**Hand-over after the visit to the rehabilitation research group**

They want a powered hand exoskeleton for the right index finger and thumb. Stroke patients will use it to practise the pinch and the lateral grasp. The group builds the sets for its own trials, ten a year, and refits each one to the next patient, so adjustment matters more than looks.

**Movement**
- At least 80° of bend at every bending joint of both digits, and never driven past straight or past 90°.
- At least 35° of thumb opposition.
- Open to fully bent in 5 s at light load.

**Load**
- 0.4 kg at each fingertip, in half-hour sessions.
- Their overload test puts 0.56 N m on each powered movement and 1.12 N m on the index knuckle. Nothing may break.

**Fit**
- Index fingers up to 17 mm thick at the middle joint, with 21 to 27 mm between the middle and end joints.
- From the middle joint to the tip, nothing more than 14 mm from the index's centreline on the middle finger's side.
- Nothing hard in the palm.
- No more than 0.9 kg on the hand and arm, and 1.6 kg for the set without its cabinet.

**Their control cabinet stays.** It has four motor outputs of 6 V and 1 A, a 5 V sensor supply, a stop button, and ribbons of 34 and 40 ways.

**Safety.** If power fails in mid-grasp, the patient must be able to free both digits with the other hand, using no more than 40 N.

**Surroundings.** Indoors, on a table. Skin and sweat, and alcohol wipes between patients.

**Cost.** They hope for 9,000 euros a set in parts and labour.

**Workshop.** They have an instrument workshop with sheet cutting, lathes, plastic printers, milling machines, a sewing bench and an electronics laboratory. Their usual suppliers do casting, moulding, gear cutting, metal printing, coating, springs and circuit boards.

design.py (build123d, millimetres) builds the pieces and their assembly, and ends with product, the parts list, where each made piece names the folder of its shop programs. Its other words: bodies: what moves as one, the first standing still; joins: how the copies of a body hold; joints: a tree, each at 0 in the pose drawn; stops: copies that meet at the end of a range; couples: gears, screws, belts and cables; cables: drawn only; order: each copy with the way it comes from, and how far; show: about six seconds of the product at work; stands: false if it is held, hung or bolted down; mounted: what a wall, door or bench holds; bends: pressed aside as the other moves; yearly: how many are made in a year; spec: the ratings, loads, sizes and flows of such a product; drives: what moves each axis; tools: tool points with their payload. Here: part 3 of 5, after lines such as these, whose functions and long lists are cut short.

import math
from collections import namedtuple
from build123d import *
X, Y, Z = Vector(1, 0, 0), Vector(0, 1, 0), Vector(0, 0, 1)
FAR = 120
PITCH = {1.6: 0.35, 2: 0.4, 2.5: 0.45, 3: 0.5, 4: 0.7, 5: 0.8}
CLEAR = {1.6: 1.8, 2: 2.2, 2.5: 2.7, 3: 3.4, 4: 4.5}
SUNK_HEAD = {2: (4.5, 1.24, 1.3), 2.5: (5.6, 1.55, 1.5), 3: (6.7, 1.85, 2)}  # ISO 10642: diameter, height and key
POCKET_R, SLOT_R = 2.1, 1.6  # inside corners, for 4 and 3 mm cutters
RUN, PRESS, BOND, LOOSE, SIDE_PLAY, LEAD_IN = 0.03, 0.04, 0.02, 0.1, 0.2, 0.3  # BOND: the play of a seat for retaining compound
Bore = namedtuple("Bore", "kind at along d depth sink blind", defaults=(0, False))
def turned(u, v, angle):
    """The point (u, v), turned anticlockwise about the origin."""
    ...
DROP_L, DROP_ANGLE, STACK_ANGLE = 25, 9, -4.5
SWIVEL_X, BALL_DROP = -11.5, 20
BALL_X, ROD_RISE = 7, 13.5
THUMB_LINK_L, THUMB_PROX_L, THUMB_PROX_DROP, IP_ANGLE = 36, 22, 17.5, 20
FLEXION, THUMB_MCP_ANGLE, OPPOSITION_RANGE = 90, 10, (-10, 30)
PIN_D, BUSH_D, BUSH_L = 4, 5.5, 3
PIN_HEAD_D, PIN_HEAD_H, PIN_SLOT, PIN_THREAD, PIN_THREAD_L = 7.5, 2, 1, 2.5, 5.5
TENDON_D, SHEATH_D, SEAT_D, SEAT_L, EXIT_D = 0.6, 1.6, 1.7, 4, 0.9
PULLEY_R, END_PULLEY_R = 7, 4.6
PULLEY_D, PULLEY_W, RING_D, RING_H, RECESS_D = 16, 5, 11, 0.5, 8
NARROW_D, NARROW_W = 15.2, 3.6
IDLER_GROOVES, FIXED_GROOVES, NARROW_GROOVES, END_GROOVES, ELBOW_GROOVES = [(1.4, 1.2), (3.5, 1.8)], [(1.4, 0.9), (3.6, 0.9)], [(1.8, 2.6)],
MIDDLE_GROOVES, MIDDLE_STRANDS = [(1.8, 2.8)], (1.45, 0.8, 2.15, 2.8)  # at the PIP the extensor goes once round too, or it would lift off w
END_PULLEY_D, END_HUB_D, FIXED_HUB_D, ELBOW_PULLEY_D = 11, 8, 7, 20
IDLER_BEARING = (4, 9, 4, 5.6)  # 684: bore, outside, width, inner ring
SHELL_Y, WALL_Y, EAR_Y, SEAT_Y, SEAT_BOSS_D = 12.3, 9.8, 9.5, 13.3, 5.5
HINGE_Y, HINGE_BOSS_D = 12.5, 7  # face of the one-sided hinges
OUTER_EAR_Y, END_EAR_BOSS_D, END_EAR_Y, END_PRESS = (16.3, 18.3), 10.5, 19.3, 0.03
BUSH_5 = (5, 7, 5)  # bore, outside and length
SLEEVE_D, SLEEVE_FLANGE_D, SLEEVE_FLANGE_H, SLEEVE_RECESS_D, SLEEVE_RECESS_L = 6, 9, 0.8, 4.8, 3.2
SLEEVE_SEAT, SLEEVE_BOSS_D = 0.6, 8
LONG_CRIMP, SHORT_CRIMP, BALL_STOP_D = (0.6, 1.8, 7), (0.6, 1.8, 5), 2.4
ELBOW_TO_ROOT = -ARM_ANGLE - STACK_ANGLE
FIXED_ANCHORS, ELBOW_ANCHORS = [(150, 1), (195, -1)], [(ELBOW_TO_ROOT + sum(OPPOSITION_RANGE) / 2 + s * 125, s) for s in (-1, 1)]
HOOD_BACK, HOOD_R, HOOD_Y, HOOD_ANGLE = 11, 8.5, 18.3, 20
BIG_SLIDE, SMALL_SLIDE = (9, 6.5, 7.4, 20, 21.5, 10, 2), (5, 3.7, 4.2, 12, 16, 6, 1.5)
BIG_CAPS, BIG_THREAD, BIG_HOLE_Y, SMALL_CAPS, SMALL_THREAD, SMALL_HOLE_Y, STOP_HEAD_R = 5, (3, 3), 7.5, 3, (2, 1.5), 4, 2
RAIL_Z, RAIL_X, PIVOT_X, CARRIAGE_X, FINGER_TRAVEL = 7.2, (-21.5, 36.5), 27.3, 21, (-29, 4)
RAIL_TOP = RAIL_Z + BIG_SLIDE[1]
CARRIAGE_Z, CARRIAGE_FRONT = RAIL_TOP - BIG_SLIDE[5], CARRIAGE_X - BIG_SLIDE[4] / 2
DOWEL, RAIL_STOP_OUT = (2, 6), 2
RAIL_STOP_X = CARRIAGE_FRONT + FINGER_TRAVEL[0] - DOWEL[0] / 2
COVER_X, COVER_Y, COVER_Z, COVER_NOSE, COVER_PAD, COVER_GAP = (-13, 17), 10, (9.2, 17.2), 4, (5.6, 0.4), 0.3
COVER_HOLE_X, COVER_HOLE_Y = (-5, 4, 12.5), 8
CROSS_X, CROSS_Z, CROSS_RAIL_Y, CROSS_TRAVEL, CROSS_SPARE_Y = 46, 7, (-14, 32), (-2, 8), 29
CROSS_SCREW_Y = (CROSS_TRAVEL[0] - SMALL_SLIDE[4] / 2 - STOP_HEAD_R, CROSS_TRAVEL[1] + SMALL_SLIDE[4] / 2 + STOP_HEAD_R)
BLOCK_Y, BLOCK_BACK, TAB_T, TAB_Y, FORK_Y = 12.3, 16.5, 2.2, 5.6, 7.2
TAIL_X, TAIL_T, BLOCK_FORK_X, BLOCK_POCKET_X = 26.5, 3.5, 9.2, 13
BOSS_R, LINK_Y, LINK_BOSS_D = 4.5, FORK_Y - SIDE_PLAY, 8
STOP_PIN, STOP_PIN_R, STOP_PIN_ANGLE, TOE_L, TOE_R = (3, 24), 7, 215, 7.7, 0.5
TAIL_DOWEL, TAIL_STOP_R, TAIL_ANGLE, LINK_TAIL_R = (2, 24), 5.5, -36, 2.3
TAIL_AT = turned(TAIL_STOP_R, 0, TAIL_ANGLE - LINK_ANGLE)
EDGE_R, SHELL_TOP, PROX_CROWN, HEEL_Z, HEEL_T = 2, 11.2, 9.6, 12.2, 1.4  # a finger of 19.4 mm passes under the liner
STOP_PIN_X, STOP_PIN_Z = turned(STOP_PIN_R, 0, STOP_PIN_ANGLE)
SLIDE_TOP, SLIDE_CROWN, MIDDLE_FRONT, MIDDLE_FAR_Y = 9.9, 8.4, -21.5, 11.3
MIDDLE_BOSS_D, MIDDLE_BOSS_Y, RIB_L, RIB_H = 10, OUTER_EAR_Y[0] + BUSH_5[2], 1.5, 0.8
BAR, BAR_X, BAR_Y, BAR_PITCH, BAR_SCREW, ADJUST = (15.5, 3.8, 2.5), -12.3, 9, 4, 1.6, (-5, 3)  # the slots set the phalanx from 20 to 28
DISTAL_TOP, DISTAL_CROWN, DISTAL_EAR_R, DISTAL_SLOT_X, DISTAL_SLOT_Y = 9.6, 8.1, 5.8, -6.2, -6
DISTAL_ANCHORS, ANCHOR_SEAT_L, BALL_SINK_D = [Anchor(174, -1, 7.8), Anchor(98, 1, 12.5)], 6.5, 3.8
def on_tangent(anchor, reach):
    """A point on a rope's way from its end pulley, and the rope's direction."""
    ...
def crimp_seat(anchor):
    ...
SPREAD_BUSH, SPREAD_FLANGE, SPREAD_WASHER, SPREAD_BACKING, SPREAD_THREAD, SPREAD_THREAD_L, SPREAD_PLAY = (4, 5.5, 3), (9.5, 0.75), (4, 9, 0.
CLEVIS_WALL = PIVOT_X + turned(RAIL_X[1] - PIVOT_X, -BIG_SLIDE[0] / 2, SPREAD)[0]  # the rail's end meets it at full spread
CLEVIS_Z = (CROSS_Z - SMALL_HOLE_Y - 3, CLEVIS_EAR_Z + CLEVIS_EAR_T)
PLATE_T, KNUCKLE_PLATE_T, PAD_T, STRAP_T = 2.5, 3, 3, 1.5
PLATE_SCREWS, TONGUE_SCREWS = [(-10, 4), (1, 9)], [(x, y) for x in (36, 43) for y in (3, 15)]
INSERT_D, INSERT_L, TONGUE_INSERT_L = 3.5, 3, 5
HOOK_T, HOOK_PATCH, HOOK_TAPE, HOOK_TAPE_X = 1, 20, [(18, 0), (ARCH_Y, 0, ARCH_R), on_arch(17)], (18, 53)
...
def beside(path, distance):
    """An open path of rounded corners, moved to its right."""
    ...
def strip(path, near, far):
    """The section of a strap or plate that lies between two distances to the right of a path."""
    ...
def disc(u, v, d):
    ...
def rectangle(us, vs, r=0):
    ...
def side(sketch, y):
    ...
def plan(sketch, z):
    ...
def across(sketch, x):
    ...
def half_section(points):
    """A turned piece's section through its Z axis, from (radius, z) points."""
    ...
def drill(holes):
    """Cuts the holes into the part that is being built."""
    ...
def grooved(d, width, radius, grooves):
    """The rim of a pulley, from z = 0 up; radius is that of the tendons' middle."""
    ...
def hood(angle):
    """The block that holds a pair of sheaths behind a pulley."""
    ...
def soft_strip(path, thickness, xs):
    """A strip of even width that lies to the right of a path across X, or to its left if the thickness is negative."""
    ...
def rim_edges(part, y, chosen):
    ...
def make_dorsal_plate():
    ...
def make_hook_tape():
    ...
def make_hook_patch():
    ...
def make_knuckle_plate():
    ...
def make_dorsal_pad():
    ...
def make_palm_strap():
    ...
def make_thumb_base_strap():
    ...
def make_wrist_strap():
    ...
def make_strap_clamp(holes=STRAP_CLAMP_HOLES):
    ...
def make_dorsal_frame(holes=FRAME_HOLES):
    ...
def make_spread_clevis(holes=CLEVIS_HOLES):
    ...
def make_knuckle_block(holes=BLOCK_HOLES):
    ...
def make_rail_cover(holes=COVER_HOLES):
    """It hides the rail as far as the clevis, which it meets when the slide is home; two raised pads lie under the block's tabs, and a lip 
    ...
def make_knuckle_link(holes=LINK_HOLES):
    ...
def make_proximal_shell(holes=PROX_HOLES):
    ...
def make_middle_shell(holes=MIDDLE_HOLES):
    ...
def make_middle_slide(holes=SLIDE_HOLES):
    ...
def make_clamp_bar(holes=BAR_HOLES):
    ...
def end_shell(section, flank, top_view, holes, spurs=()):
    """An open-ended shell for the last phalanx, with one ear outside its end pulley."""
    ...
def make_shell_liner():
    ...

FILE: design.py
def threaded_end(d, root, length):
    """The (radius, z) points of a thread that stands on a shoulder at z = root, with its relief and chamfer; length is signed."""
    s, core = math.copysign(1, length), d / 2 - 0.7 * PITCH[d]
    return [(core, root), (core, root + s * 1.6 * PITCH[d]), (d / 2, root + s * 1.6 * PITCH[d]), (d / 2, root + length - s * LEAD_IN), (d / 2 - LEAD_IN, root + length), (0, root + length)]


STUD_TOP = PIVOT_BLOCK_Z[1] + 0.1
SWIVEL_STUD = [(0, SWIVEL_Z[1]), (SWIVEL_NECK[0] / 2, SWIVEL_Z[1]), (SWIVEL_NECK[0] / 2, SWIVEL_NECK[1]), ((PIVOT_BUSH[0] - RUN) / 2, SWIVEL_NECK[1]), ((PIVOT_BUSH[0] - RUN) / 2, STUD_TOP), *threaded_end(SWIVEL_THREAD, STUD_TOP, SWIVEL_THREAD_L)]


def make_swivel(holes=SWIVEL_HOLES):
    with BuildPart() as swivel:
        with Locations((0, 0, SWIVEL_Z[0])):
            Box(*SWIVEL, SWIVEL_Z[1] - SWIVEL_Z[0], align=(Align.CENTER, Align.CENTER, Align.MIN))
        revolve(half_section(SWIVEL_STUD), Axis.Z)
        drill(holes)
    return swivel.part


# ======== Thumb
def make_thumb_link(holes=THUMB_LINK_HOLES):
    half = ROD_BLOCK / 2
    with BuildPart() as link:
        extrude(side(belt(THUMB_WEB), -THUMB_WEB_Y), 2 * THUMB_WEB_Y, dir=Y)
        extrude(across(rectangle((-half, half), (ROD_RISE - half, ROD_RISE + half)), ROD_BLOCK_X[0]), ROD_BLOCK_X[1] - ROD_BLOCK_X[0], dir=X)
        fillet(link.edges().filter_by(Axis.X).group_by(Axis.Z)[-1], ROD_BLOCK_R)
        extrude(side(belt(THUMB_ARM), -YOKE_Y), YOKE_Y + THUMB_PIN_Y, dir=Y)
        extrude(across(rectangle((THUMB_LUG_Y[0] - SIDE_PLAY, THUMB_LUG_Y[1] + SIDE_PLAY), (-BOSS_R, BOSS_R)), THUMB_CROSSBAR_X), FAR, dir=X, mode=Mode.SUBTRACT)
        extrude(side(disc(0, 0, SEAT_BOSS_D), -YOKE_Y), SEAT_Y - YOKE_Y, dir=-Y)
        extrude(side(outline(THUMB_SPUR), SPUR_Y[0]), SPUR_Y[1] - SPUR_Y[0], dir=Y)
        extrude(side(outline(STOP_LUG), -YOKE_Y), YOKE_Y + THUMB_LUG_Y[0] - SIDE_PLAY, dir=Y)
        for z in (ROD_RISE - ROD_BLOCK_HOLE + 0.5, ROD_RISE + ROD_BLOCK_HOLE - 0.5):
            extrude(side(rectangle((NUT_TRAP_X, NUT_TRAP_X + NUT_TRAP), (z - NUT_TRAP / 2, z + NUT_TRAP / 2), 0.8), half), NUT_TRAP_L, dir=-Y, mode=Mode.SUBTRACT)
        drill(holes)
    return link.part


def make_thumb_yoke(holes=YOKE_HOLES):
    with BuildPart() as yoke:
        extrude(plan(rectangle(YOKE_X, (-YOKE_Y, YOKE_Y)), YOKE_Z[0]), YOKE_Z[1] - YOKE_Z[0], dir=Z)
        extrude(side(rectangle(YOKE_BACK[0], (YOKE_Z[1], YOKE_BACK[1])), -YOKE_Y), 2 * YOKE_Y, dir=Y)
        extrude(side(belt(YOKE_LUG), THUMB_LUG_Y[0]), THUMB_LUG_Y[1] - THUMB_LUG_Y[0], dir=Y)
        extrude(side(outline(YOKE_APRON), -YOKE_Y), YOKE_Y + THUMB_LUG_Y[0], dir=Y)
        extrude(side(hood(0), -YOKE_Y), HOOD_Y - YOKE_Y, dir=-Y)
        extrude(side(rectangle((HOOD_BACK, YOKE_BACK[0][1]), (YOKE_Z[0], YOKE_BACK[1])), -YOKE_Y), HOOD_Y - YOKE_Y, dir=-Y)
        drill(holes)
    return yoke.part


def make_thumb_saddle(holes=SADDLE_HOLES):
    with BuildPart() as saddle:
        extrude(across(outline(SADDLE_SECTION), SADDLE_X[0]), SADDLE_X[1] - SADDLE_X[0], dir=X)
        extrude(side(outline(SADDLE_SIDE), -FAR / 2), FAR, dir=Y, mode=Mode.INTERSECT)
        drill(holes)
    return saddle.part


def make_saddle_liner():
    return soft_strip(SADDLE_LINER, -SADDLE_LINER_T, SADDLE_LINER_X)


def make_thumb_band():
    return soft_strip(BAND, BAND_T, (-BAND_W / 2, BAND_W / 2))


def thumb_rim(point):
    """Whether the edge of the side plate through this point is rounded."""
    return point.Z > THUMB_PLATE_CUT[2][1]


def make_thumb_proximal_shell(holes=THUMB_PROX_HOLES):
    with BuildPart() as shell:
        extrude(side(belt(THUMB_PROX_SIDE), -SHELL_Y), SHELL_Y + THUMB_PLATE_Y, dir=Y)
        fillet(rim_edges(shell, THUMB_PLATE_Y, thumb_rim), THUMB_EDGE_R)
        extrude(side(belt(IP_TOE), -SHELL_Y), SHELL_Y, dir=Y)
        extrude(across(outline(THUMB_PROX_CHANNEL), -FAR / 2), FAR, dir=X, mode=Mode.SUBTRACT)
        extrude(side(outline(THUMB_PLATE_CUT), THUMB_WEB_Y + SIDE_PLAY), FAR, dir=Y, mode=Mode.SUBTRACT)
        extrude(plan(outline(THUMB_SCOOP), THUMB_SCOOP_Z), FAR, dir=Z, mode=Mode.SUBTRACT)
        extrude(plan(rectangle((THUMB_NOSE_X - 8, FAR), (-THUMB_WEB_Y - SIDE_PLAY, THUMB_WEB_Y + SIDE_PLAY)), THUMB_NOSE_Z), FAR, dir=Z, mode=Mode.SUBTRACT)
        extrude(plan(rectangle((THUMB_WEB_BACK, FAR), (-THUMB_WEB_Y - SIDE_PLAY, THUMB_WEB_Y + SIDE_PLAY), POCKET_R), THUMB_CROWN - 5), FAR, dir=Z, mode=Mode.SUBTRACT)
        extrude(plan(disc(THUMB_NOTCH[0], 0, 2 * THUMB_NOTCH[1]), THUMB_CROWN - 6), FAR, dir=Z, mode=Mode.SUBTRACT)
        extrude(side(disc(0, 0, SEAT_BOSS_D), -SHELL_Y), SEAT_Y - SHELL_Y, dir=-Y)
        extrude(side(disc(-THUMB_PROX_L, -THUMB_PROX_DROP, SLEEVE_BOSS_D), -SHELL_Y), HINGE_Y - SHELL_Y, dir=-Y)
        drill(holes)
    return shell.part


def make_thumb_distal_shell(holes=TIP_HOLES):
    return end_shell(TIP_SECTION, TIP_SIDE, TIP_PLAN, holes)


# ======== Pulleys, pins and sleeves; each is turned about Z
def turned_piece(points, holes=()):
    with BuildPart() as piece:
        revolve(half_section(points), Axis.Z)
        drill(holes)
    return piece.part


def tube(bore, d, length, chamfer_size=0):
    c = chamfer_size
    return turned_piece([(bore / 2, 0), *([(d / 2 - c, 0), (d / 2, c), (d / 2, length - c), (d / 2 - c, length)] if c else [(d / 2, 0), (d / 2, length)]), (bore / 2, length)])


def wide_rim(grooves):
    return [*grooved(PULLEY_D, PULLEY_W, PULLEY_R, grooves), (RING_D / 2, PULLEY_W), (RING_D / 2, PULLEY_W + RING_H), (RECESS_D / 2, PULLEY_W + RING_H), (RECESS_D / 2, IDLER_BEARING[2])]


def narrow_idler(bore, grooves):
    return [(bore / 2, 0), *grooved(NARROW_D, NARROW_W, PULLEY_R, grooves), (bore / 2, NARROW_W)]


def hub(d, end, root):
    """The (radius, z) points of a hub with a lead-in."""
    return [(d / 2 - SIDE_PLAY, end), (d / 2, end + SIDE_PLAY), (d / 2, root)]


def on_pulley(u, v, angle):
    """A point in a fixed pulley, whose angles run clockwise about its own Z."""
    x, y = turned(u, v, angle)
    return x, -y


def anchor_seats(d, anchors, grooves):
    """For each rope a seat that is drilled along the tangent to its groove."""
    length = math.sqrt((d / 2) ** 2 - (PULLEY_R - SHORT_CRIMP[1] / 2 - LOOSE) ** 2)
    return [Bore("point", (*on_pulley(PULLEY_R, sense * length, angle), z), (*on_pulley(0, -sense, angle), 0), SHORT_CRIMP[1] + LOOSE, length, blind=True) for (angle, sense), (z, _) in zip(anchors, grooves)]


IDLER_SEAT_R = (IDLER_BEARING[1] + BOND) / 2

IDLER = [(IDLER_SEAT_R, LEAD_IN), (IDLER_SEAT_R + LEAD_IN, 0), *wide_rim(IDLER_GROOVES), (IDLER_SEAT_R, IDLER_BEARING[2])]
NECK_D, NECK_L, FIXED_HUB_L, END_HUB_L = 9, SEAT_Y - SHELL_Y, SHELL_Y - EAR_Y, END_EAR_Y - OUTER_EAR_Y[0]
FIXED_PULLEY = [(PIN_D / 2, -NECK_L - FIXED_HUB_L), *hub(FIXED_HUB_D + PRESS, -NECK_L - FIXED_HUB_L, -NECK_L), (NECK_D / 2, -NECK_L), (NECK_D / 2, 0), *wide_rim(FIXED_GROOVES), (PIN_D / 2, IDLER_BEARING[2])]
END_PULLEY = [(SLEEVE_D / 2, -END_HUB_L), *hub(END_HUB_D + END_PRESS, -END_HUB_L, 0), *grooved(END_PULLEY_D, NARROW_W, END_PULLEY_R, END_GROOVES), (SLEEVE_D / 2, NARROW_W)]
ELBOW_PULLEY = [(PULLEY_PILOT_D / 2, 0), *grooved(ELBOW_PULLEY_D, NARROW_W, PULLEY_R, ELBOW_GROOVES), (PULLEY_PILOT_D / 2, NARROW_W)]
FIXED_PULLEY_HOLES, ELBOW_PULLEY_HOLES = anchor_seats(PULLEY_D, FIXED_ANCHORS, FIXED_GROOVES), anchor_seats(ELBOW_PULLEY_D, ELBOW_ANCHORS, 2 * ELBOW_GROOVES)
ELBOW_NOTCH = [(*on_pulley(r, s * DOWEL[0] / 2, ELBOW_TO_ROOT + OPPOSITION_RANGE[s > 0]), 0.8) for r, s in ((8.1, -1), (8.1, 1), (13, 1), (13, -1))]


def make_idler():
    return turned_piece(IDLER)


def make_narrow_idler():
    return turned_piece(narrow_idler(PIN_D, NARROW_GROOVES))


def make_middle_idler():
    return turned_piece(narrow_idler(BUSH_5[0], MIDDLE_GROOVES))


def make_fixed_pulley():
    return turned_piece(FIXED_PULLEY, FIXED_PULLEY_HOLES)


def make_end_pulley():
    return turned_piece(END_PULLEY)


def make_elbow_pulley(holes=ELBOW_PULLEY_HOLES, broached=True):
    with BuildPart() as pulley:
        revolve(half_section(ELBOW_PULLEY), Axis.Z)
        extrude(outline(ELBOW_NOTCH), NARROW_W, dir=Z, mode=Mode.SUBTRACT)
        if broached:
            Box(PULLEY_SQUARE[0], PULLEY_SQUARE[0], FAR, mode=Mode.SUBTRACT)
        drill(holes)
    return pulley.part


PIN_R, SLOT_DEPTH = (PIN_D - RUN) / 2, 0.7


def slotted_pin(points, top, holes=()):
    with BuildPart() as pin:
        revolve(half_section(points), Axis.Z)
        with Locations((0, 0, top)):
            Box(FAR, PIN_SLOT, 2 * SLOT_DEPTH, mode=Mode.SUBTRACT)
        drill(holes)
    return pin.part


def pin_head(d, height):
    return [(d / 2, height - LEAD_IN), (d / 2 - LEAD_IN, height), (0, height)]


def hinge_pin(length):
    """Its head bears on the inner ring of an idler's bearing; the far end is tapped."""
    return [(0, -length), (PIN_R - SIDE_PLAY, -length), (PIN_R, SIDE_PLAY - length), (PIN_R, 0), (SEAT_BOSS_D / 2, 0), (SEAT_BOSS_D / 2, LEAD_IN), (PIN_HEAD_D / 2, LEAD_IN), *pin_head(PIN_HEAD_D, PIN_HEAD_H)]


def pin_thread(length):
    return Bore("tap", (0, 0, -length), Z, PIN_THREAD, PIN_THREAD_L, blind=True)


def make_knuckle_pin():
    return slotted_pin(hinge_pin(KNUCKLE_PIN_L), PIN_HEAD_H, [pin_thread(KNUCKLE_PIN_L)])


def make_thumb_pin():
    return slotted_pin(hinge_pin(THUMB_PIN_L), PIN_HEAD_H, [pin_thread(THUMB_PIN_L)])


# Its nut, run down on the steel washer at the upper shoulder, drives it into the rail.
SPREAD_PIN = [*threaded_end(SPREAD_THREAD, 0, -SPREAD_THREAD_L[0])[::-1], (PIN_R, 0), (PIN_R, SPREAD_PIN_L), *threaded_end(SPREAD_THREAD, SPREAD_PIN_L, SPREAD_THREAD_L[1])]


def make_spread_pin():
    return turned_piece(SPREAD_PIN)


def make_root_pin():
    return slotted_pin(hinge_pin(ROOT_PIN_L), PIN_HEAD_H, [pin_thread(ROOT_PIN_L)])


# The middle pin stands in a spigot of the proximal shell, and a countersunk screw draws it tight from inside.
MIDDLE_PIN = [(0, -MIDDLE_PIN_L), *hub(BUSH_5[0] - RUN, -MIDDLE_PIN_L, 0), (MIDDLE_HEAD[0] / 2, 0), *pin_head(*MIDDLE_HEAD)]


def make_middle_pin():
    return slotted_pin(MIDDLE_PIN, MIDDLE_HEAD[1], [pin_thread(MIDDLE_PIN_L)])


SLEEVE_FLOOR = SLEEVE_FLANGE_H - SLEEVE_RECESS_L
END_SLEEVE = [(0, -SLEEVE_L), *hub(SLEEVE_D - RUN, -SLEEVE_L, 0), (SLEEVE_FLANGE_D / 2, 0), (SLEEVE_FLANGE_D / 2, SLEEVE_FLANGE_H), (SLEEVE_RECESS_D / 2, SLEEVE_FLANGE_H), (SLEEVE_RECESS_D / 2, SLEEVE_FLOOR), (0, SLEEVE_FLOOR)]
SLEEVE_HOLES = [Bore("tap", (0, 0, -SLEEVE_L), Z, PIN_THREAD, SLEEVE_L + SLEEVE_FLOOR)]
PULLEY_X = ARM_MID - NARROW_W / 2
ELBOW_END, DROP_SQUARE_X, PULLEY_SQUARE_X = ARM_X + ARM_W + END_PLAY, (DROP_X + SIDE_PLAY, DROP_X + DROP_T), (PULLEY_X, PULLEY_X + NARROW_W)
ELBOW_SHAFT = [*threaded_end(ELBOW_THREAD, DROP_SQUARE_X[0], -ELBOW_THREAD_L)[::-1], *hub(DROP_SQUARE[1], *DROP_SQUARE_X), (COLLAR_D / 2, DROP_SQUARE_X[1]), (COLLAR_D / 2, ARM_X - END_PLAY),
               *(((BIG_BUSH[0] - RUN) / 2, x) for x in (ARM_X - END_PLAY, PULLEY_X - LOOSE)), (PULLEY_SQUARE[1] / 2, PULLEY_X), (PULLEY_SQUARE[1] / 2, PULLEY_SQUARE_X[1] - 0.8), (PIN_R, PULLEY_SQUARE_X[1]),
               (PIN_R, ELBOW_END - LEAD_IN), (PIN_R - LEAD_IN, ELBOW_END), (0, ELBOW_END)]
ELBOW_SHAFT_HOLES = [Bore("tap", (0, 0, ELBOW_END), -Z, PIN_THREAD, PIN_THREAD_L, blind=True)]
FERRULE = [(EXIT_D / 2, 0), *hub(FERRULE_D - 2 * RUN, 0, FERRULE_L), (SEAT_D / 2, FERRULE_L), (SEAT_D / 2, FERRULE_L - SEAT_L), (EXIT_D / 2, FERRULE_L - SEAT_L)]
TENSIONER_BORE, TENSIONER_RELIEF = 1.2, (2, 12)
TENSIONER = [(TENSIONER_RELIEF[0] / 2, -TENSIONER_L), *threaded_end(TENSIONER_THREAD, 0, -TENSIONER_L)[-2::-1], (TENSIONER_HEAD[0] / 2, 0), *pin_head(*TENSIONER_HEAD)[:2], (TENSIONER_SOCKET[0] / 2, TENSIONER_HEAD[1]),
             *((d / 2, TENSIONER_HEAD[1] - TENSIONER_SOCKET[1]) for d in (TENSIONER_SOCKET[0], TENSIONER_BORE)), *((d / 2, TENSIONER_RELIEF[1] - TENSIONER_L) for d in (TENSIONER_BORE, TENSIONER_RELIEF[0]))]
POST_R, POST_GROOVE = (POST_D - RUN) / 2, (ANCHOR_BACK - 2 * LATCH_PLAY, ANCHOR_BACK + LATCH_T)
POST = [(0, POST_END), *hub(2 * POST_R, POST_END, POST_GROOVE[0]), *((POST_CORE_D / 2, z) for z in POST_GROOVE), (POST_R, POST_GROOVE[1]), (POST_R, -POST_FOOT), *((POST_COLLAR[0] / 2, z - POST_FOOT) for z in (0, POST_COLLAR[1])),
        (POST_R, POST_COLLAR[1] - POST_FOOT), (POST_R, 0), ((POST_SPIGOT[0] - RUN) / 2, 0), ((POST_SPIGOT[0] - RUN) / 2, POST_SPIGOT[1] - SIDE_PLAY), ((POST_SPIGOT[0] - RUN) / 2 - SIDE_PLAY, POST_SPIGOT[1]), (0, POST_SPIGOT[1])]
POST_HOLES = [Bore("tap", (0, 0, POST_END), Z, POST_THREAD, POST_THREAD_L, blind=True), Bore("tap", (0, 0, POST_SPIGOT[1]), -Z, POST_THREAD, POST_THREAD_L, blind=True)]


def make_end_sleeve():
    return turned_piece(END_SLEEVE, SLEEVE_HOLES)


def make_elbow_shaft(holes=ELBOW_SHAFT_HOLES):
    with BuildPart() as shaft:
        revolve(half_section(ELBOW_SHAFT), Axis.Z)
        for (flats, _), (start, stop) in ((DROP_SQUARE, DROP_SQUARE_X), (PULLEY_SQUARE, PULLEY_SQUARE_X)):
            with BuildSketch(Plane.XY.offset(start)):
                Circle(COLLAR_D)
                Rectangle(flats - RUN, flats - RUN, mode=Mode.SUBTRACT)
            extrude(amount=stop - start, mode=Mode.SUBTRACT)
        drill(holes)
    return shaft.part


def make_ferrule():
    return turned_piece(FERRULE)


def make_tensioner():
    return turned_piece(TENSIONER)


# ======== Drive block
def end_plate(x, holes):
    with BuildPart() as plate:
        extrude(across(outline(END_PLATE), x), END_PLATE_T, dir=X)
        drill(holes)
    return plate.part


def make_sheath_plate(holes=SHEATH_PLATE_HOLES):
    return end_plate(0, holes)


def make_gear_plate(holes=GEAR_PLATE_HOLES):
    return end_plate(GEAR_PLATE_X, holes)


def make_anchor_post():
    return turned_piece(POST, POST_HOLES)


def make_anchor_plate(holes=ANCHOR_HOLES):
    with BuildPart() as plate:
        extrude(across(outline(anchor_outline()), ANCHOR_BACK), ANCHOR_T, dir=-X)
        extrude(across(belt([(0, s * POST_Z, ANCHOR_BOSS_R) for s in (-1, 1)]), ANCHOR_BACK), ANCHOR_BUSH[2], dir=-X)
        drill(holes)
    return plate.part


LATCH_HOLES = [Bore("ream", (0, 0, LATCH_T), -Z, LATCH_SCREW[0] + BOND, LATCH_T)]


def make_release_latch(holes=LATCH_HOLES):
    with BuildPart() as latch:
        extrude(outline(LATCH), LATCH_T, dir=Z)
        drill(holes)
    return latch.part


SIDE_SCREWS = [(x, z) for x in (END_PLATE_T / 2, DRIVE_L - END_PLATE_T / 2) for z in (-SIDE_SCREW_Z, SIDE_SCREW_Z)]


SIDE_BAR_HOLES = [*(Bore("drill", (x, y, SIDE_BAR_T), -Z, CLEAR[3], SIDE_BAR_T, SUNK_HEAD[3][0]) for x, y in SIDE_SCREWS), *(Bore("tap", (x, 0, SIDE_BAR_T), -Z, 3, SIDE_BAR_T) for x in GUARD_SCREW_X)]


def make_side_bar(holes=SIDE_BAR_HOLES):
    with BuildPart() as bar:
        with BuildSketch():
            with Locations((DRIVE_L / 2, 0)):
                RectangleRounded(DRIVE_L + 2 * SIDE_BAR_T, SIDE_BAR_H, SIDE_BAR_T)
                with GridLocations(0, 2 * SIDE_SLOT[2], 1, 2):
                    SlotOverall(*SIDE_SLOT[:2], mode=Mode.SUBTRACT)
        extrude(amount=SIDE_BAR_T)
        drill(holes)
    return bar.part


GUARD_FLAT = (GUARD_BACK - GUARD_R, GUARD_Y - GUARD_R)
GUARD_HOLES = [(x, 0, CLEAR[3]) for x in GUARD_SCREW_X]


def make_guard():
    """A clear hood over the screws, the sliders and the gears."""
    with BuildPart() as guard:
        extrude(plan(rectangle((GUARD_FRONT, GUARD_FLAT[0]), (-GUARD_FLAT[1], GUARD_FLAT[1])), GUARD_TOP), GUARD_T, dir=Z)
        extrude(across(strip([(GUARD_Y, GUARD_LOW), (GUARD_Y, GUARD_TOP, GUARD_R), (-GUARD_Y, GUARD_TOP, GUARD_R), (-GUARD_Y, GUARD_LOW)], 0, GUARD_T), GUARD_FRONT), GUARD_FLAT[0] - GUARD_RELIEF - GUARD_FRONT, dir=X)
        extrude(side(strip([(GUARD_BACK, GUARD_LOW), (GUARD_BACK, GUARD_TOP, GUARD_R), (0, GUARD_TOP)], 0, GUARD_T), 0), GUARD_FLAT[1] - GUARD_RELIEF, dir=Y, both=True)
        for hole in GUARD_HOLES:
            extrude(side(disc(*hole), 0), FAR, dir=Y, both=True, mode=Mode.SUBTRACT)
    return guard.part


def make_slider(holes=SLIDER_HOLES):
    with BuildPart() as slider:
        extrude(across(belt(SLIDER_FACE), 0), SLIDER_L, dir=X)
        extrude(across(rectangle((-FAR, SLIDER_FACE[2][0]), (SLIDER_STEP_Z, FAR), POCKET_R), SLIDER_LUG_L), FAR, dir=X, mode=Mode.SUBTRACT)
        drill(holes)
    return slider.part


PITCH_R, PRESSURE_ANGLE, GEAR_SCREW = MODULE * TEETH / 2, 20, 2.5
GEAR_HOLES = [Bore("tap", (GEAR_HUB_D / 2, 0, GEAR_W + GEAR_HUB_L / 2), -X, GEAR_SCREW, GEAR_HUB_D / 2 - 0.8)]


def flank(r):
    """The point of a tooth's involute flank at radius r."""
    def involute(angle):
        return math.tan(angle) - angle
    base = PITCH_R * math.cos(math.radians(PRESSURE_ANGLE))
    half = (math.pi * MODULE / 2 - BACKLASH) / (2 * PITCH_R) + involute(math.radians(PRESSURE_ANGLE)) - involute(math.acos(min(base / r, 1)))
    return r * math.cos(half), r * math.sin(half)


def make_gear():
    root, base, tip = PITCH_R - 1.25 * MODULE, PITCH_R * math.cos(math.radians(PRESSURE_ANGLE)), PITCH_R + MODULE
    with BuildPart() as gear:
        with BuildSketch(mode=Mode.PRIVATE) as tooth:
            with BuildLine():
                ThreePointArc(flank(base), flank(PITCH_R), flank(tip))
                Polyline(flank(base), flank(root - SIDE_PLAY), (flank(root - SIDE_PLAY)[0], 0))
                Line(flank(tip), (flank(tip)[0], 0))
                mirror(about=Plane.XZ)
            make_face()
        with BuildSketch():
            Circle(root)
            with PolarLocations(0, TEETH):
                add(tooth.sketch)
        extrude(amount=GEAR_W)
        Cylinder(GEAR_HUB_D / 2, GEAR_W + GEAR_HUB_L, align=(Align.CENTER, Align.CENTER, Align.MIN))
        drill([Bore("ream", (0, 0, 0), Z, JOURNAL_D, GEAR_W + GEAR_HUB_L), *GEAR_HOLES])
    return gear.part


def make_sensor_board():
    with BuildPart() as board:
        with BuildSketch():
            add(outline(BOARD_PLAN))
            with Locations(*BOARD_SCREWS):
                Circle(CLEAR[2.5] / 2, mode=Mode.SUBTRACT)
        extrude(amount=BOARD_T)
    return board.part


SUPPORT_THREADS = [Bore("tap", (x, y, SUPPORT_T), -Z, 2.5, SUPPORT_T) for x, y in BOARD_SCREWS]


def make_support_plate(holes=SUPPORT_THREADS):
    with BuildPart() as plate:
        with BuildSketch():
            add(rectangle(SUPPORT_X, (-SUPPORT_Y, SUPPORT_Y), 6))
            for xs, y in SUPPORT_WINDOWS:
                add(rectangle(xs, (-y, y), 4), mode=Mode.SUBTRACT)
            with Locations(*FOOT_SCREWS):
                Circle(CLEAR[3] / 2, mode=Mode.SUBTRACT)
        extrude(amount=SUPPORT_T)
        drill(holes)
    return plate.part


def make_cuff():
    return soft_strip(CUFF, CUFF_T, CUFF_X)


def make_cuff_plate():
    length, width, thickness = CUFF_PLATE
    with BuildPart() as plate:
        with BuildSketch():
            add(outline([(0, -width / 2, 4), (length, -width / 2, 12), (length, width / 2, 12), (0, width / 2, 4)]))
            with Locations((length - width / 3, 0)):
                Circle(CUFF_PLATE_HOLE / 2, mode=Mode.SUBTRACT)
        extrude(amount=thickness)
        extrude(across(outline([(-width / 2, 0), (width / 2, 0), (width / 2, COMB[1], 4), (-width / 2, COMB[1], 4)]), COMB_X), COMB[0] / 2, dir=X, both=True)
        drill(Bore("drill", (COMB_X + s * COMB[0] / 2, y, z), -s * X, COMB_HOLE[0], COMB[0] / 2, COMB_HOLE[1]) for y, z in COMB_WAYS for s in (-1, 1))
    return plate.part


def make_cuff_strap():
    return soft_strip(beside(CUFF_STRAP, CUFF_T), STRAP_T, (0, CUFF_STRAP_W))


# ======== Bought parts
def rail_section(size, play=0):
    half, height, waist = size[0] / 2 + play, size[1], size[2] / 2 + play
    right = [(half, 0), (half, 0.5 * height + play), (waist, 0.5 * height + play), (waist, 0.8 * height - play), (half, 0.8 * height - play), (half, height + play)]
    return outline(right + [(-y, z) for y, z in right[::-1]])


def make_rail(size, xs, holes):
    with BuildPart() as rail:
        extrude(across(rail_section(size), xs[0]), xs[1] - xs[0], dir=X)
        drill(holes)
    return rail.part


def make_carriage(size, cap, holes):
    """A steel block between two end caps, with two threads across its middle."""
    width, length, top, gap = size[3:]
    with BuildPart() as carriage:
        extrude(across(rectangle((-width / 2, width / 2), (gap, top), top / 12), 0), length / 2 - cap, dir=X, both=True)
        extrude(across(rectangle((SIDE_PLAY - width / 2, width / 2 - SIDE_PLAY), (gap, top - SIDE_PLAY), top / 8), 0), length / 2, dir=X, both=True)
        extrude(across(rail_section(size, 0.02), 0), length, dir=X, both=True, mode=Mode.SUBTRACT)
        drill(holes)
    return carriage.part


def carriage_holes(size, thread, hole_y):
    return [Bore("tap", (0, s * hole_y, size[5]), -Z, *thread, blind=True) for s in (-1, 1)]


FINGER_RAIL_HOLES = [Bore("tap", (PIVOT_X, 0, 0), Z, SPREAD_THREAD, BIG_SLIDE[1]), Bore("flat", (RAIL_STOP_X, 0, BIG_SLIDE[1]), -Z, DOWEL[0], DOWEL[1] - RAIL_STOP_OUT, blind=True)]
FINGER_CARRIAGE_HOLES, SMALL_CARRIAGE_HOLES = carriage_holes(BIG_SLIDE, BIG_THREAD, BIG_HOLE_Y), carriage_holes(SMALL_SLIDE, SMALL_THREAD, SMALL_HOLE_Y)


def small_rail(xs, holes):
    return make_rail(SMALL_SLIDE, xs, [Bore("drill", (x, 0, 0), Z, CLEAR[2], SMALL_SLIDE[1]) for x in holes])


def make_rod_end():
    with BuildPart() as housing:
        extrude(across(outline([(-ROD_END[1] / 2, -ROD_END[1] / 2, ROD_END_R), (ROD_END[1] / 2, -ROD_END[1] / 2, ROD_END_R), (ROD_END[1] / 2, BALL_DROP + SWIVEL_Z[0]), (-ROD_END[1] / 2, BALL_DROP + SWIVEL_Z[0])]), 0),
                ROD_END[0] / 2, dir=X, both=True)
        extrude(plan(disc(0, 0, SWIVEL_THREAD), BALL_DROP + SWIVEL_Z[0]), SHANK_L, dir=Z)
        Sphere(BALL_D / 2 + RUN, mode=Mode.SUBTRACT)
        for s in (-1, 1):
            revolve(outline([(0, 0), (s * ROD_END[0] / 2, 0), (s * ROD_END[0] / 2, BALL_D / 2 + 0.3), (s * SOCKET_W / 2, BALL_D / 2 - 0.4)][::s]), Axis.X, mode=Mode.SUBTRACT)
    return housing.part


def make_rod_end_ball():
    with BuildPart() as ball:
        Sphere(BALL_D / 2)
        extrude(across(disc(0, 0, ROD_D - RUN), 0), BALL_D, dir=X, both=True, mode=Mode.SUBTRACT)
        split(bisect_by=Plane.YZ.offset(ROD_X[1]), keep=Keep.BOTTOM)
        split(bisect_by=Plane.YZ.offset(-BALL_FRONT), keep=Keep.TOP)
    return ball.part


def make_ball_stop():
    with BuildPart() as ball:
        Sphere(BALL_STOP_D / 2)
        Hole(TENDON_D / 2)
    return ball.part


def make_thumb_rod():
    r, length = ROD_D / 2, ROD_X[1] - ROD_X[0]
    return turned_piece([(ROD_BORE / 2, 0), (r - ROD_LEAD_IN, 0), (r, ROD_LEAD_IN), (r, length - LEAD_IN), (r - LEAD_IN, length), (ROD_BORE / 2, length)], ROD_HOLES)


def flatted_shaft(points, flat_from):
    with BuildPart() as shaft:
        revolve(half_section(points), Axis.Z)
        with Locations((SHAFT_FLAT, 0, flat_from)):
            Box(FAR, FAR, FAR, align=(Align.MIN, Align.CENTER, Align.MIN), mode=Mode.SUBTRACT)
    return shaft.part


MOTOR_X, SHAFT_END, JOURNAL_R = GEAR_PLATE_X + MOTOR_SEAT, GEAR_X + GEAR_W + GEAR_HUB_L, JOURNAL_D / 2 - 0.01
MOTOR_BACK = MOTOR_X - GEARHEAD[1] - MOTOR[1] - ENCODER[1]
MOTOR_HOLES = [Bore("tap", (0, s * MOTOR_SCREW_Y, MOTOR_X), -Z, 2, 4) for s in (-1, 1)]


def make_gearmotor():
    r, seam = MOTOR[0] / 2, MOTOR_BACK + ENCODER[1]
    return turned_piece([(0, MOTOR_BACK), (r, MOTOR_BACK), (r, seam - 0.5), (r - 0.3, seam - 0.5), (r - 0.3, seam), (r, seam), (r, MOTOR_X - GEARHEAD[1]), (GEARHEAD[0] / 2, MOTOR_X - GEARHEAD[1]), (GEARHEAD[0] / 2, MOTOR_X),
                         (MOTOR_PILOT[0] / 2, MOTOR_X), (MOTOR_PILOT[0] / 2, MOTOR_X + MOTOR_PILOT[1]), (JOURNAL_R + 0.02, MOTOR_X + MOTOR_PILOT[1]), (JOURNAL_R + 0.02, MOTOR_X - 6), (0, MOTOR_X - 6)], MOTOR_HOLES)


def make_gearmotor_shaft():
    return flatted_shaft([(0, MOTOR_X - 6), (JOURNAL_R, MOTOR_X - 6), (JOURNAL_R, SHAFT_END), (0, SHAFT_END)], GEAR_X)


def make_lead_screw():
    r, seat, start, stop = LEAD_SCREW_D / 2, (JOURNAL_D + JOURNAL_K5) / 2, THRUST_X + THRUST_BEARING[2], GEAR_PLATE_X + SCREW_BEARING[2]
    return flatted_shaft([(0, 0), (JOURNAL_R - LEAD_IN, 0), (JOURNAL_R, LEAD_IN), (JOURNAL_R, start), (r, start), (r, GEAR_PLATE_X), (seat, GEAR_PLATE_X), (seat, stop), (JOURNAL_R, stop + LEAD_IN),
                          (JOURNAL_R, SHAFT_END - LEAD_IN), (JOURNAL_R - LEAD_IN, SHAFT_END), (0, SHAFT_END)], GEAR_X)


def make_thrust_rings():
    """The housing's ring, and the shaft's ring with the balls and their cage."""
    bore, r, top = THRUST_BEARING[0] / 2, THRUST_BEARING[1] / 2, THRUST_BEARING[2]
    return tube(THRUST_BEARING[0] + SIDE_PLAY, THRUST_BEARING[1], THRUST_RING), turned_piece([(bore, THRUST_RING), (r - 0.5, THRUST_RING), (r - 0.5, top - THRUST_RING), (r, top - THRUST_RING), (r, top), (bore, top)])


def make_spread_bush():
    bore, r, flange = SPREAD_BUSH[0] / 2, SPREAD_BUSH[1] / 2, SPREAD_FLANGE[0] / 2
    return turned_piece([(bore, 0), (flange, 0), (flange, SPREAD_FLANGE[1]), (r, SPREAD_FLANGE[1]), (r, SPREAD_BUSH[2] - SIDE_PLAY), (r - SIDE_PLAY, SPREAD_BUSH[2]), (bore, SPREAD_BUSH[2])])


def make_lead_nut():
    r = LEAD_SCREW_D / 2 + 0.02
    return turned_piece([(r, -NUT_FLANGE[1]), (NUT_FLANGE[0] / 2, -NUT_FLANGE[1]), (NUT_FLANGE[0] / 2, 0), ((NUT_D - RUN) / 2, 0), ((NUT_D - RUN) / 2, SLIDER_L), (r, SLIDER_L)])


def make_load_cell():
    return turned_piece([(0.5, -CELL_SPIGOT[1]), (CELL_SPIGOT[0] / 2, -CELL_SPIGOT[1]), (CELL_SPIGOT[0] / 2, 0), (LOAD_CELL[0] / 2, 0), (LOAD_CELL[0] / 2, LOAD_CELL[1]), (0.5, LOAD_CELL[1])])


def make_rings(bore, outside, width, inner):
    return tube(bore, inner, width), tube(inner + 0.1, outside, width, LEAD_IN)


def make_raced_rings(bore, outside, width, inner):
    """The inner ring with its row of balls, and the outer ring with their raceway."""
    def race(d):
        return [(d / 2, 0), (d / 2, width / 4), (d / 2 + width / 10, width / 4), (d / 2 + width / 10, 3 * width / 4), (d / 2, 3 * width / 4), (d / 2, width)]
    r = outside / 2
    return turned_piece([(bore / 2, 0), *race(inner), (bore / 2, width)]), turned_piece([(r - LEAD_IN, 0), (r, LEAD_IN), (r, width - LEAD_IN), (r - LEAD_IN, width), *race(inner + 0.1)[::-1]])


def make_screw(d, length, head, key, top, start=0):
    """head: its (radius, z) points from the shank outward and up; key: across the flats of its socket."""
    with BuildPart() as screw:
        revolve(half_section([(0, -length), (0.38 * d, -length), (d / 2, 0.12 * d - length), (d / 2, start), *head, (0, top)]), Axis.Z)
        with BuildSketch(Plane.XY.offset(top)):
            RegularPolygon(key / 2, 6, major_radius=False)
        extrude(amount=-0.4 * d, mode=Mode.SUBTRACT)
    return screw.part


def make_cap_screw(d, length):
    across_head, height, key = CAP_HEAD[d]
    return make_screw(d, length, [(across_head / 2, 0), (across_head / 2, 0.9 * height), (0.45 * across_head, height)], key, height)


def make_button_screw(d, length):
    across_head, height, key = BUTTON_HEAD[d]
    return make_screw(d, length, [(across_head / 2, 0), (across_head / 2, 0.3 * height), (0.35 * across_head, height, 0.4 * d)], key, height)


def make_sunk_screw(d, length):
    across_head, height, key = SUNK_HEAD[d]
    return make_screw(d, length, [(across_head / 2, 0)], key, 0, -height)


def make_set_screw(d, length):
    return make_screw(d, length, [], d / 2, 0)


def make_pan_screw(length):
    with BuildPart() as screw:
        revolve(half_section([(0, -length), (0.76, -length), (1, 0.24 - length), (1, 0), (PAN_HEAD[0] / 2, 0), (PAN_HEAD[0] / 2, PAN_HEAD[1], 0.9), (0, PAN_HEAD[1])]), Axis.Z)
        with Locations((0, 0, PAN_HEAD[1])), PolarLocations(0, 2, angular_range=180):
            Box(PAN_HEAD[2], 0.5, PAN_HEAD[1], mode=Mode.SUBTRACT)
    return screw.part


def make_nut(d, flats, height, collar=0):
    with BuildPart() as nut:
        with BuildSketch():
            RegularPolygon(flats / 2, 6, major_radius=False)
        extrude(amount=height)
        c, top = 0.06 * flats, height - collar
        revolve(half_section([(d / 2, 0), (flats / 2, 0), (0.6 * flats, c), (0.6 * flats, top - c), (0.49 * flats, top), *([(0.49 * flats, height, 0.8)] if collar else []), (d / 2, height)]), Axis.Z, mode=Mode.INTERSECT)
    return nut.part


def make_socket(length, width, height, wall):
    """A shroud with a keyway in one long wall."""
    with BuildPart() as socket:
        Box(length, width, height, align=(Align.CENTER, Align.CENTER, Align.MIN))
        with BuildSketch(Plane.XY.offset(wall)):
            Rectangle(length - 2 * wall, width - 2 * wall)
            Rectangle(length, 3 * wall, align=(Align.MIN, Align.CENTER))
        extrude(amount=height, mode=Mode.SUBTRACT)
    return socket.part

def make_header(width, length, height):
    """A shroud with a latch at each end, which closes over the ribbon's plug."""
    latch_w, latch_t, latch_h, hook = HEADER_LATCH
    with BuildPart() as header:
        add(make_socket(width, length, height, HEADER_WALL))
        for s in (-1, 1):
            extrude(side(rectangle((-width / 2, width / 2), (0, HEADER_EAR[1])), s * length / 2), HEADER_EAR[0], dir=s * Y)
            extrude(side(rectangle((-latch_w / 2, latch_w / 2), (HEADER_EAR[1], latch_h)), s * length / 2), latch_t, dir=s * Y)
            extrude(side(rectangle((-latch_w / 2, latch_w / 2), (latch_h - hook, latch_h)), s * length / 2), hook, dir=-s * Y)
    return header.part


def make_wave_washer(bore, d, thickness, height):
    """Three waves, at their working height."""
    rise = (height - thickness) / 2
    rims = [Edge.make_spline([(*turned(across_rim / 2, 0, angle), rise * (1 + math.cos(math.radians(3 * angle)))) for angle in range(0, 360, 10)], periodic=True) for across_rim in (bore, d)]
    with BuildPart() as washer:
        extrude(Face.make_surface_from_curves(*rims), thickness, dir=Z)
    return washer.part


def make_collar():
    return turned_piece([(d / 2, z) for d, z in ((COLLAR[0] + BOND, 0), (COLLAR[1], 0), (COLLAR[1], COLLAR[2]), (COLLAR[0] + BOND, COLLAR[2]))], COLLAR_HOLES)


def make_latch_screw():
    (d, length, thread, thread_l), (head_d, head_h, key) = LATCH_SCREW, LATCH_SCREW_HEAD
    return make_screw(thread, thread_l, [((d - RUN) / 2, 0), ((d - RUN) / 2, length), (head_d / 2, length), (head_d / 2, length + head_h)], key, length + head_h)


def make_rubber_foot():
    top, sole, height = RUBBER_FOOT
    return turned_piece([(0, -height), (sole / 2, -height), (top / 2, 0), (0, 0)])


def pico_width(ways):
    return (ways - 1) * PICO_PITCH + PICO_END


def make_pico_socket(ways):
    return make_socket(PICO_DEPTH, pico_width(ways), PICO_H, PICO_WALL)


def make_pico_plug(ways):
    with BuildPart() as plug:
        with BuildSketch(Plane.XY.offset(PICO_WALL)):
            Rectangle(PICO_DEPTH - 2 * PICO_WALL, pico_width(ways) - 2 * PICO_WALL + PICO_LOCK)
            Rectangle(PICO_DEPTH / 2, 3 * PICO_WALL, align=(Align.MIN, Align.CENTER))
        extrude(amount=PICO_PLUG_H)
    return plug.part


def make_insert(length):
    return turned_piece([(1.25, -length), (INSERT_D / 2, -length), (INSERT_D / 2, 0), (1.25, 0)])


def make_rod(d, length, chamfer_size):
    return tube(0, d, length, chamfer_size)


# ======== Places of the small parts
def both(frame, y, outward=True):
    """A place on each side of a hinge."""
    return [facing(frame, (0, s * y, 0), s * Y * (1 if outward else -1)) for s in (-1, 1)]


def near(frame, y):
    """A place on a hinge, y from the middle toward the thumb's outer side, facing outward."""
    return facing(frame, (0, -y, 0), -Y)


def far(frame, y):
    return facing(frame, (0, y, 0), Y)


def on_x(frame, x, y=0, z=0, turn=0):
    """A place whose Z axis lies along the frame's X, and whose X axis points up unless it is turned."""
    return frame * Pos(x, y, z) * Rot(turn, 0, 0) * Location(Plane((0, 0, 0), x_dir=Z, z_dir=X))


def anchored(frame, y):
    """A fixed pulley's place on a hinge."""
    return frame * Location(Plane((0, y, 0), x_dir=X, z_dir=Y))


def in_seat(place, hole):
    """The place of a sleeve on the floor of its seat."""
    return facing(place, Vector(hole.at) + Vector(hole.along) * hole.depth, -Vector(hole.along))


CROSS = HAND * Location(Plane((CROSS_X, 0, CROSS_Z), x_dir=Y, z_dir=-X))
FINGER_RAIL = HAND * Pos(0, 0, RAIL_TOP) * Rot(180, 0, 0)
SQUARES = ELBOW * Rot(STACK_ANGLE - DROP_ANGLE, 0, 0)
IDLER_AT = [near(HAND, SEAT_Y), far(HAND, SEAT_Y), near(KNUCKLE, SEAT_Y), near(THUMB, SEAT_Y), near(THUMB_PROX, SEAT_Y)]
FIXED_PULLEY_AT, ELBOW_PULLEY_AT = anchored(KNUCKLE, SEAT_Y), anchored(SQUARES * Rot(0, 0, 90), -PULLEY_X - NARROW_W)
PIN_END_AT = [far(HAND, KNUCKLE_PIN_L - SEAT_Y - IDLER_BEARING[2]), far(KNUCKLE, KNUCKLE_PIN_L - SEAT_Y - IDLER_BEARING[2]), far(THUMB, THUMB_PIN_Y + END_PLAY), far(THUMB_PROX, THUMB_PIN_Y + END_PLAY),
              on_x(ROOT, BRACKET_W + END_PLAY), on_x(ELBOW, ELBOW_END)]
SLEEVE_AT = [near(frame, END_EAR_Y + END_PLAY) for frame in (DISTAL, TIP)]
FERRULE_AT = [facing(ROOT, Vector(place) + Vector(along) * FERRULE_SEAT, -Vector(along)) for place, along in FERRULES]
LONG_CRIMP_AT = [in_seat(FIXED_PULLEY_AT, FIXED_PULLEY_HOLES[1]), in_seat(DISTAL, crimp_seat(DISTAL_ANCHORS[1]))]
BALL_STOP_AT = facing(DISTAL, *on_tangent(DISTAL_ANCHORS[0], DISTAL_ANCHORS[0].reach - BALL_SINK_D / 2 + BALL_STOP_D / math.sqrt(2)))
BUSH_AT = [*both(HAND, LINK_Y, False), *both(KNUCKLE, EAR_Y - SIDE_PLAY, False), on_x(ROOT, ARM_X), on_x(ROOT, ARM_X + ARM_W - BUSH_L), on_x(ELBOW, ARM_X + ARM_W - BUSH_L),
           facing(THUMB, (0, THUMB_LUG_Y[0], 0), Y), facing(THUMB, (0, THUMB_LUG_Y[1], 0), -Y), *both(THUMB_PROX, THUMB_WEB_Y, False)]
LONG_BUSH_AT = [near(PROX, OUTER_EAR_Y[0]), on_x(THUMB, ROD_BUSH_X, 0, ROD_RISE)]
DOWEL_AT = [HAND * Pos(RAIL_STOP_X, 0, RAIL_Z - RAIL_STOP_OUT), on_x(ARM, ARM_X + ARM_W - DOWEL[1] / 2, ROOT_STOP_R), on_x(DRIVE, ANCHOR_BACK - DOWEL[1] / 2, *LATCH_STOP)]
HOOK_PATCH_AT = [FOREARM * Pos(x + CUFF_STRAP_W / 2, -CUFF_HALF - CUFF_T, CUFF_STRAP_Z - HOOK_PATCH / 2) * Rot(90, 0, 0) for x in CUFF_STRAP_X]
LINER_AT = [PROX * Pos(7, 0, PROX_CROWN), MIDDLE * Pos(-15, 0, SLIDE_CROWN), DISTAL * Pos(-9, 1, DISTAL_CROWN), THUMB_PROX * Pos(-7.5, 0, THUMB_CROWN) * Rot(0, 0, 90), TIP * Pos(-15, 1.5, TIP_CROWN)]
SCREW_AT = [DRIVE * Pos(0, y, s * SCREW_Z) * Rot(90 - 90 * s, 0, 0) for y, s in SCREW_AXES]
SLIDER_AT = [place * Pos(x, 0, 0) for place, x in zip(SCREW_AT, SLIDER_X)]
SHORT_CRIMP_AT = [*(on_x(place, SLIDER_LUG_L + LOAD_CELL[1], 0, TENDON_Z) for place in SLIDER_AT), in_seat(FIXED_PULLEY_AT, FIXED_PULLEY_HOLES[0]), *(in_seat(ELBOW_PULLEY_AT, hole) for hole in ELBOW_PULLEY_HOLES),
                  *(in_seat(TIP, crimp_seat(anchor)) for anchor in TIP_ANCHORS)]
SHAFT_AT = [*(on_x(place, 0, turn=180 / TEETH - MOTOR_TURN % (360 / TEETH)) for place in SCREW_AT), *(on_x(DRIVE, 0, y, turn=MOTOR_TURN) for y in LANES)]
TENSIONER_AT = [facing(place, (ANCHOR_FRONT - TENSIONER_OUT, 0, TENDON_Z), -X) for place in SCREW_AT]
COLLAR_AT = [on_x(place, x, *GUIDE_AT) for place, xs in zip(SCREW_AT[0::2], COLLAR_X) for x in xs]
POST_AT, LATCH_AT = [on_x(DRIVE, 0, 0, s * POST_Z) for s in (1, -1)], DRIVE * Location(Plane.YZ.offset(ANCHOR_BACK))
CUFF_PLATE_AT = FOREARM * Pos(0, 0, CUFF_T)
SIDE_BAR_AT = [DRIVE * Pos(0, s * END_PLATE_Y, 0) * Rot(-90 * s, 0, 0) for s in (-1, 1)]
BOARD_TOP = DRIVE * Pos(0, 0, BOARD_Z + BOARD_T)
MOTOR_SOCKET_AT, CELL_SOCKET_AT = [BOARD_TOP * Pos(x, y) for x, y in MOTOR_SOCKETS], [BOARD_TOP * Pos(x, y) * Rot(0, 0, 90 if k % 2 else -90) for k, (x, y) in enumerate(CELL_SOCKETS)]
SUPPORT = DRIVE * Pos(0, 0, FOOT_Z - SUPPORT_T)

if __name__ == "__main__":
    bearing_684, bearing_623, thrust_bearing = make_rings(*IDLER_BEARING), make_raced_rings(*SCREW_BEARING), make_thrust_rings()
    idler, knuckle_pin, thumb_pin, end_pulley, end_sleeve = make_idler(), make_knuckle_pin(), make_thumb_pin(), make_end_pulley(), make_end_sleeve()
    clamp_bar, liner, ferrule, side_bar, slider, gear, tensioner, cuff_strap = make_clamp_bar(), make_shell_liner(), make_ferrule(), make_side_bar(), make_slider(), make_gear(), make_tensioner(), make_cuff_strap()
    thumb_rail, small_carriage = small_rail(THUMB_RAIL_X, THUMB_SCREW_X), make_carriage(SMALL_SLIDE, SMALL_CAPS, SMALL_CARRIAGE_HOLES)
    gearmotor, gearmotor_shaft, lead_screw, lead_nut, load_cell = make_gearmotor(), make_gearmotor_shaft(), make_lead_screw(), make_lead_nut(), make_load_cell()
    bush, long_bush, long_crimp, short_crimp = tube(PIN_D + 0.01, BUSH_D, BUSH_L, SIDE_PLAY), tube(BUSH_5[0] + 0.02, *BUSH_5[1:], SIDE_PLAY), tube(*LONG_CRIMP), tube(*SHORT_CRIMP)
    dowel, hook_patch = make_rod(*DOWEL, SIDE_PLAY), make_hook_patch()
    washer, insert, tongue_insert, spacer = tube(*WASHER), make_insert(INSERT_L), make_insert(TONGUE_INSERT_L), tube(*BOARD_SPACER)
    guide_rod, magnet, lock_nut = make_rod(GUIDE_D, GUIDE_L, LEAD_IN), make_rod(*MAGNET, SIDE_PLAY), tube(TENSIONER_THREAD, *LOCK_NUT, LEAD_IN)
    button_25x5, button_25x8, button_3x4, button_3x6, button_3x8 = make_button_screw(2.5, 5), make_button_screw(2.5, 8), make_button_screw(3, 4), make_button_screw(3, 6), make_button_screw(3, 8)
    cap_2x4, cap_2x8, bar_screw = make_cap_screw(2, 4), make_cap_screw(2, 8), make_screw(BAR_SCREW, 5, [(1.2, 0), (1.2, 0.7)], 0.9, 0.7)
    pan_2x5, pan_2x6, set_25x5 = make_pan_screw(5), make_pan_screw(6), make_set_screw(GEAR_SCREW, 5)
    sunk_2x4, sunk_2x6, sunk_2x8, sunk_25x6, sunk_3x6, sunk_3x8 = (make_sunk_screw(*size) for size in ((2, 4), (2, 6), (2, 8), (2.5, 6), (3, 6), (3, 8)))
    motor_socket, motor_plug, cell_socket, cell_plug = make_pico_socket(6), make_pico_plug(6), make_pico_socket(3), make_pico_plug(3)
    post, anchor_bush, post_washer, cap_4x12, button_4x8 = make_anchor_post(), tube(POST_D + 0.03, *ANCHOR_BUSH[1:], LEAD_IN), tube(*POST_WASHER), make_cap_screw(POST_THREAD, 12), make_button_screw(POST_THREAD, 8)
    preload_washer, collar, set_3x3, rubber_foot = make_wave_washer(*PRELOAD_WASHER, PRELOAD_H), make_collar(), make_set_screw(COLLAR_SCREW, 3), make_rubber_foot()
    assembly = Compound(children=[
        PLATE * make_dorsal_plate(),  # Dorsal plate-1
        PLATE * make_knuckle_plate(),  # Knuckle plate-1
        PLATE * make_dorsal_pad(),  # Dorsal pad-1
        PLATE * make_palm_strap(),  # Palm strap-1
        HAND * Pos(*BASE_STRAP_AT) * Rot(0, 0, BASE_STRAP_YAW) * make_thumb_base_strap(),  # Thumb base strap-1
        PLATE * make_wrist_strap(),  # Wrist strap-1
        HAND * Pos(*STRAP_CLAMP_AT, WRIST_STRAP_Z - STRAP_CLAMP[2]) * make_strap_clamp(),  # Strap clamp-1
        *[facing(HAND, (x, y, WRIST_STRAP_Z - STRAP_CLAMP[2]), -Z) * sunk_2x8 for x, y in STRAP_SCREWS],  # Strap screw
        PLATE * make_hook_tape(),  # Hook tape-1
        *[place * hook_patch for place in HOOK_PATCH_AT],  # Hook patch
        HAND * make_dorsal_frame(),  # Dorsal frame-1
        *[PLATE * Pos(x, y, -PLATE_T) * insert for x, y in PLATE_SCREWS],  # Insert
        *[PLATE * Pos(x, y, 0) * button_25x5 for x, y in PLATE_SCREWS],  # Plate screw
        *[PLATE * Pos(x, y, 0) * tongue_insert for x, y in TONGUE_SCREWS],  # Tongue insert
        *[PLATE * Pos(x, y, TONGUE_T) * button_25x8 for x, y in TONGUE_SCREWS],  # Tongue screw
        CROSS * small_rail(CROSS_RAIL_Y, (*CROSS_SCREW_Y, CROSS_SPARE_Y)),  # Cross rail-1
        CROSS * small_carriage,  # Cross carriage-1
        *[CROSS * Pos(y, 0, SMALL_SLIDE[1]) * pan_2x6 for y in CROSS_SCREW_Y],  # Rail screw
        HAND * make_spread_clevis(),  # Spread clevis-1
        *[facing(HAND, (CLEVIS_WALL, 0, CROSS_Z + s * SMALL_HOLE_Y), -X) * sunk_2x4 for s in (-1, 1)],  # Clevis screw
        HAND * Pos(PIVOT_X, 0, RAIL_TOP + SPREAD_PLAY) * make_spread_bush(),  # Spread bush-1
        HAND * Pos(PIVOT_X, 0, RAIL_TOP) * make_spread_pin(),  # Spread pin-1
        HAND * Pos(PIVOT_X, 0, CLEVIS_Z[1]) * tube(*SPREAD_WASHER),  # Spread washer-1
        HAND * Pos(PIVOT_X, 0, RAIL_TOP + SPREAD_PIN_L) * tube(*SPREAD_BACKING),  # Backing washer-1
        HAND * Pos(PIVOT_X, 0, RAIL_TOP + SPREAD_PIN_L + SPREAD_BACKING[2]) * make_nut(SPREAD_THREAD, 5.5, 2.4),  # Spread nut-1
        FINGER_RAIL * make_rail(BIG_SLIDE, RAIL_X, FINGER_RAIL_HOLES),  # Finger rail-1
        FINGER_RAIL * Pos(CARRIAGE_X, 0, 0) * make_carriage(BIG_SLIDE, BIG_CAPS, FINGER_CARRIAGE_HOLES),  # Finger carriage-1
        *[place * dowel for place in DOWEL_AT],  # Stop dowel
        HAND * make_knuckle_block(),  # Knuckle block-1
        *[facing(HAND, (CARRIAGE_X, s * BIG_HOLE_Y, CARRIAGE_Z - TAIL_T), -Z) * sunk_3x6 for s in (-1, 1)],  # Carriage screw
        HAND * make_rail_cover(),  # Rail cover-1
        *[HAND * Pos(COVER_HOLE_X[-1], s * COVER_HOLE_Y, COVER_Z[1] + TAB_T) * pan_2x5 for s in (-1, 1)],  # Block screw
        LINK * make_knuckle_link(),  # Knuckle link-1
        facing(LINK, (TAIL_AT[0], -TAIL_DOWEL[1] / 2, TAIL_AT[1]), Y) * make_rod(*TAIL_DOWEL, SIDE_PLAY),  # Tail dowel-1
        *[near(frame, SEAT_Y + IDLER_BEARING[2]) * knuckle_pin for frame in (HAND, KNUCKLE)],  # Knuckle pin
        PROX * make_proximal_shell(),  # Proximal shell-1
        facing(KNUCKLE, (STOP_PIN_X, -STOP_PIN[1] / 2, STOP_PIN_Z), Y) * make_rod(*STOP_PIN, SIDE_PLAY),  # Stop pin-1
        FIXED_PULLEY_AT * make_fixed_pulley(),  # Fixed pulley-1
        near(PROX, MIDDLE_BOSS_Y + END_PLAY) * make_middle_pin(),  # Middle pin-1
        facing(PROX, (0, -WALL_Y, 0), Y) * sunk_25x6,  # Middle screw-1
        near(PROX, HINGE_Y + END_PLAY) * make_middle_idler(),  # Middle idler-1
        MIDDLE * make_middle_shell(),  # Middle shell-1
        MIDDLE * make_middle_slide(),  # Middle slide-1
        *[MIDDLE * Pos(BAR_X, s * BAR_Y, SHELL_TOP) * clamp_bar for s in (-1, 1)],  # Clamp bar
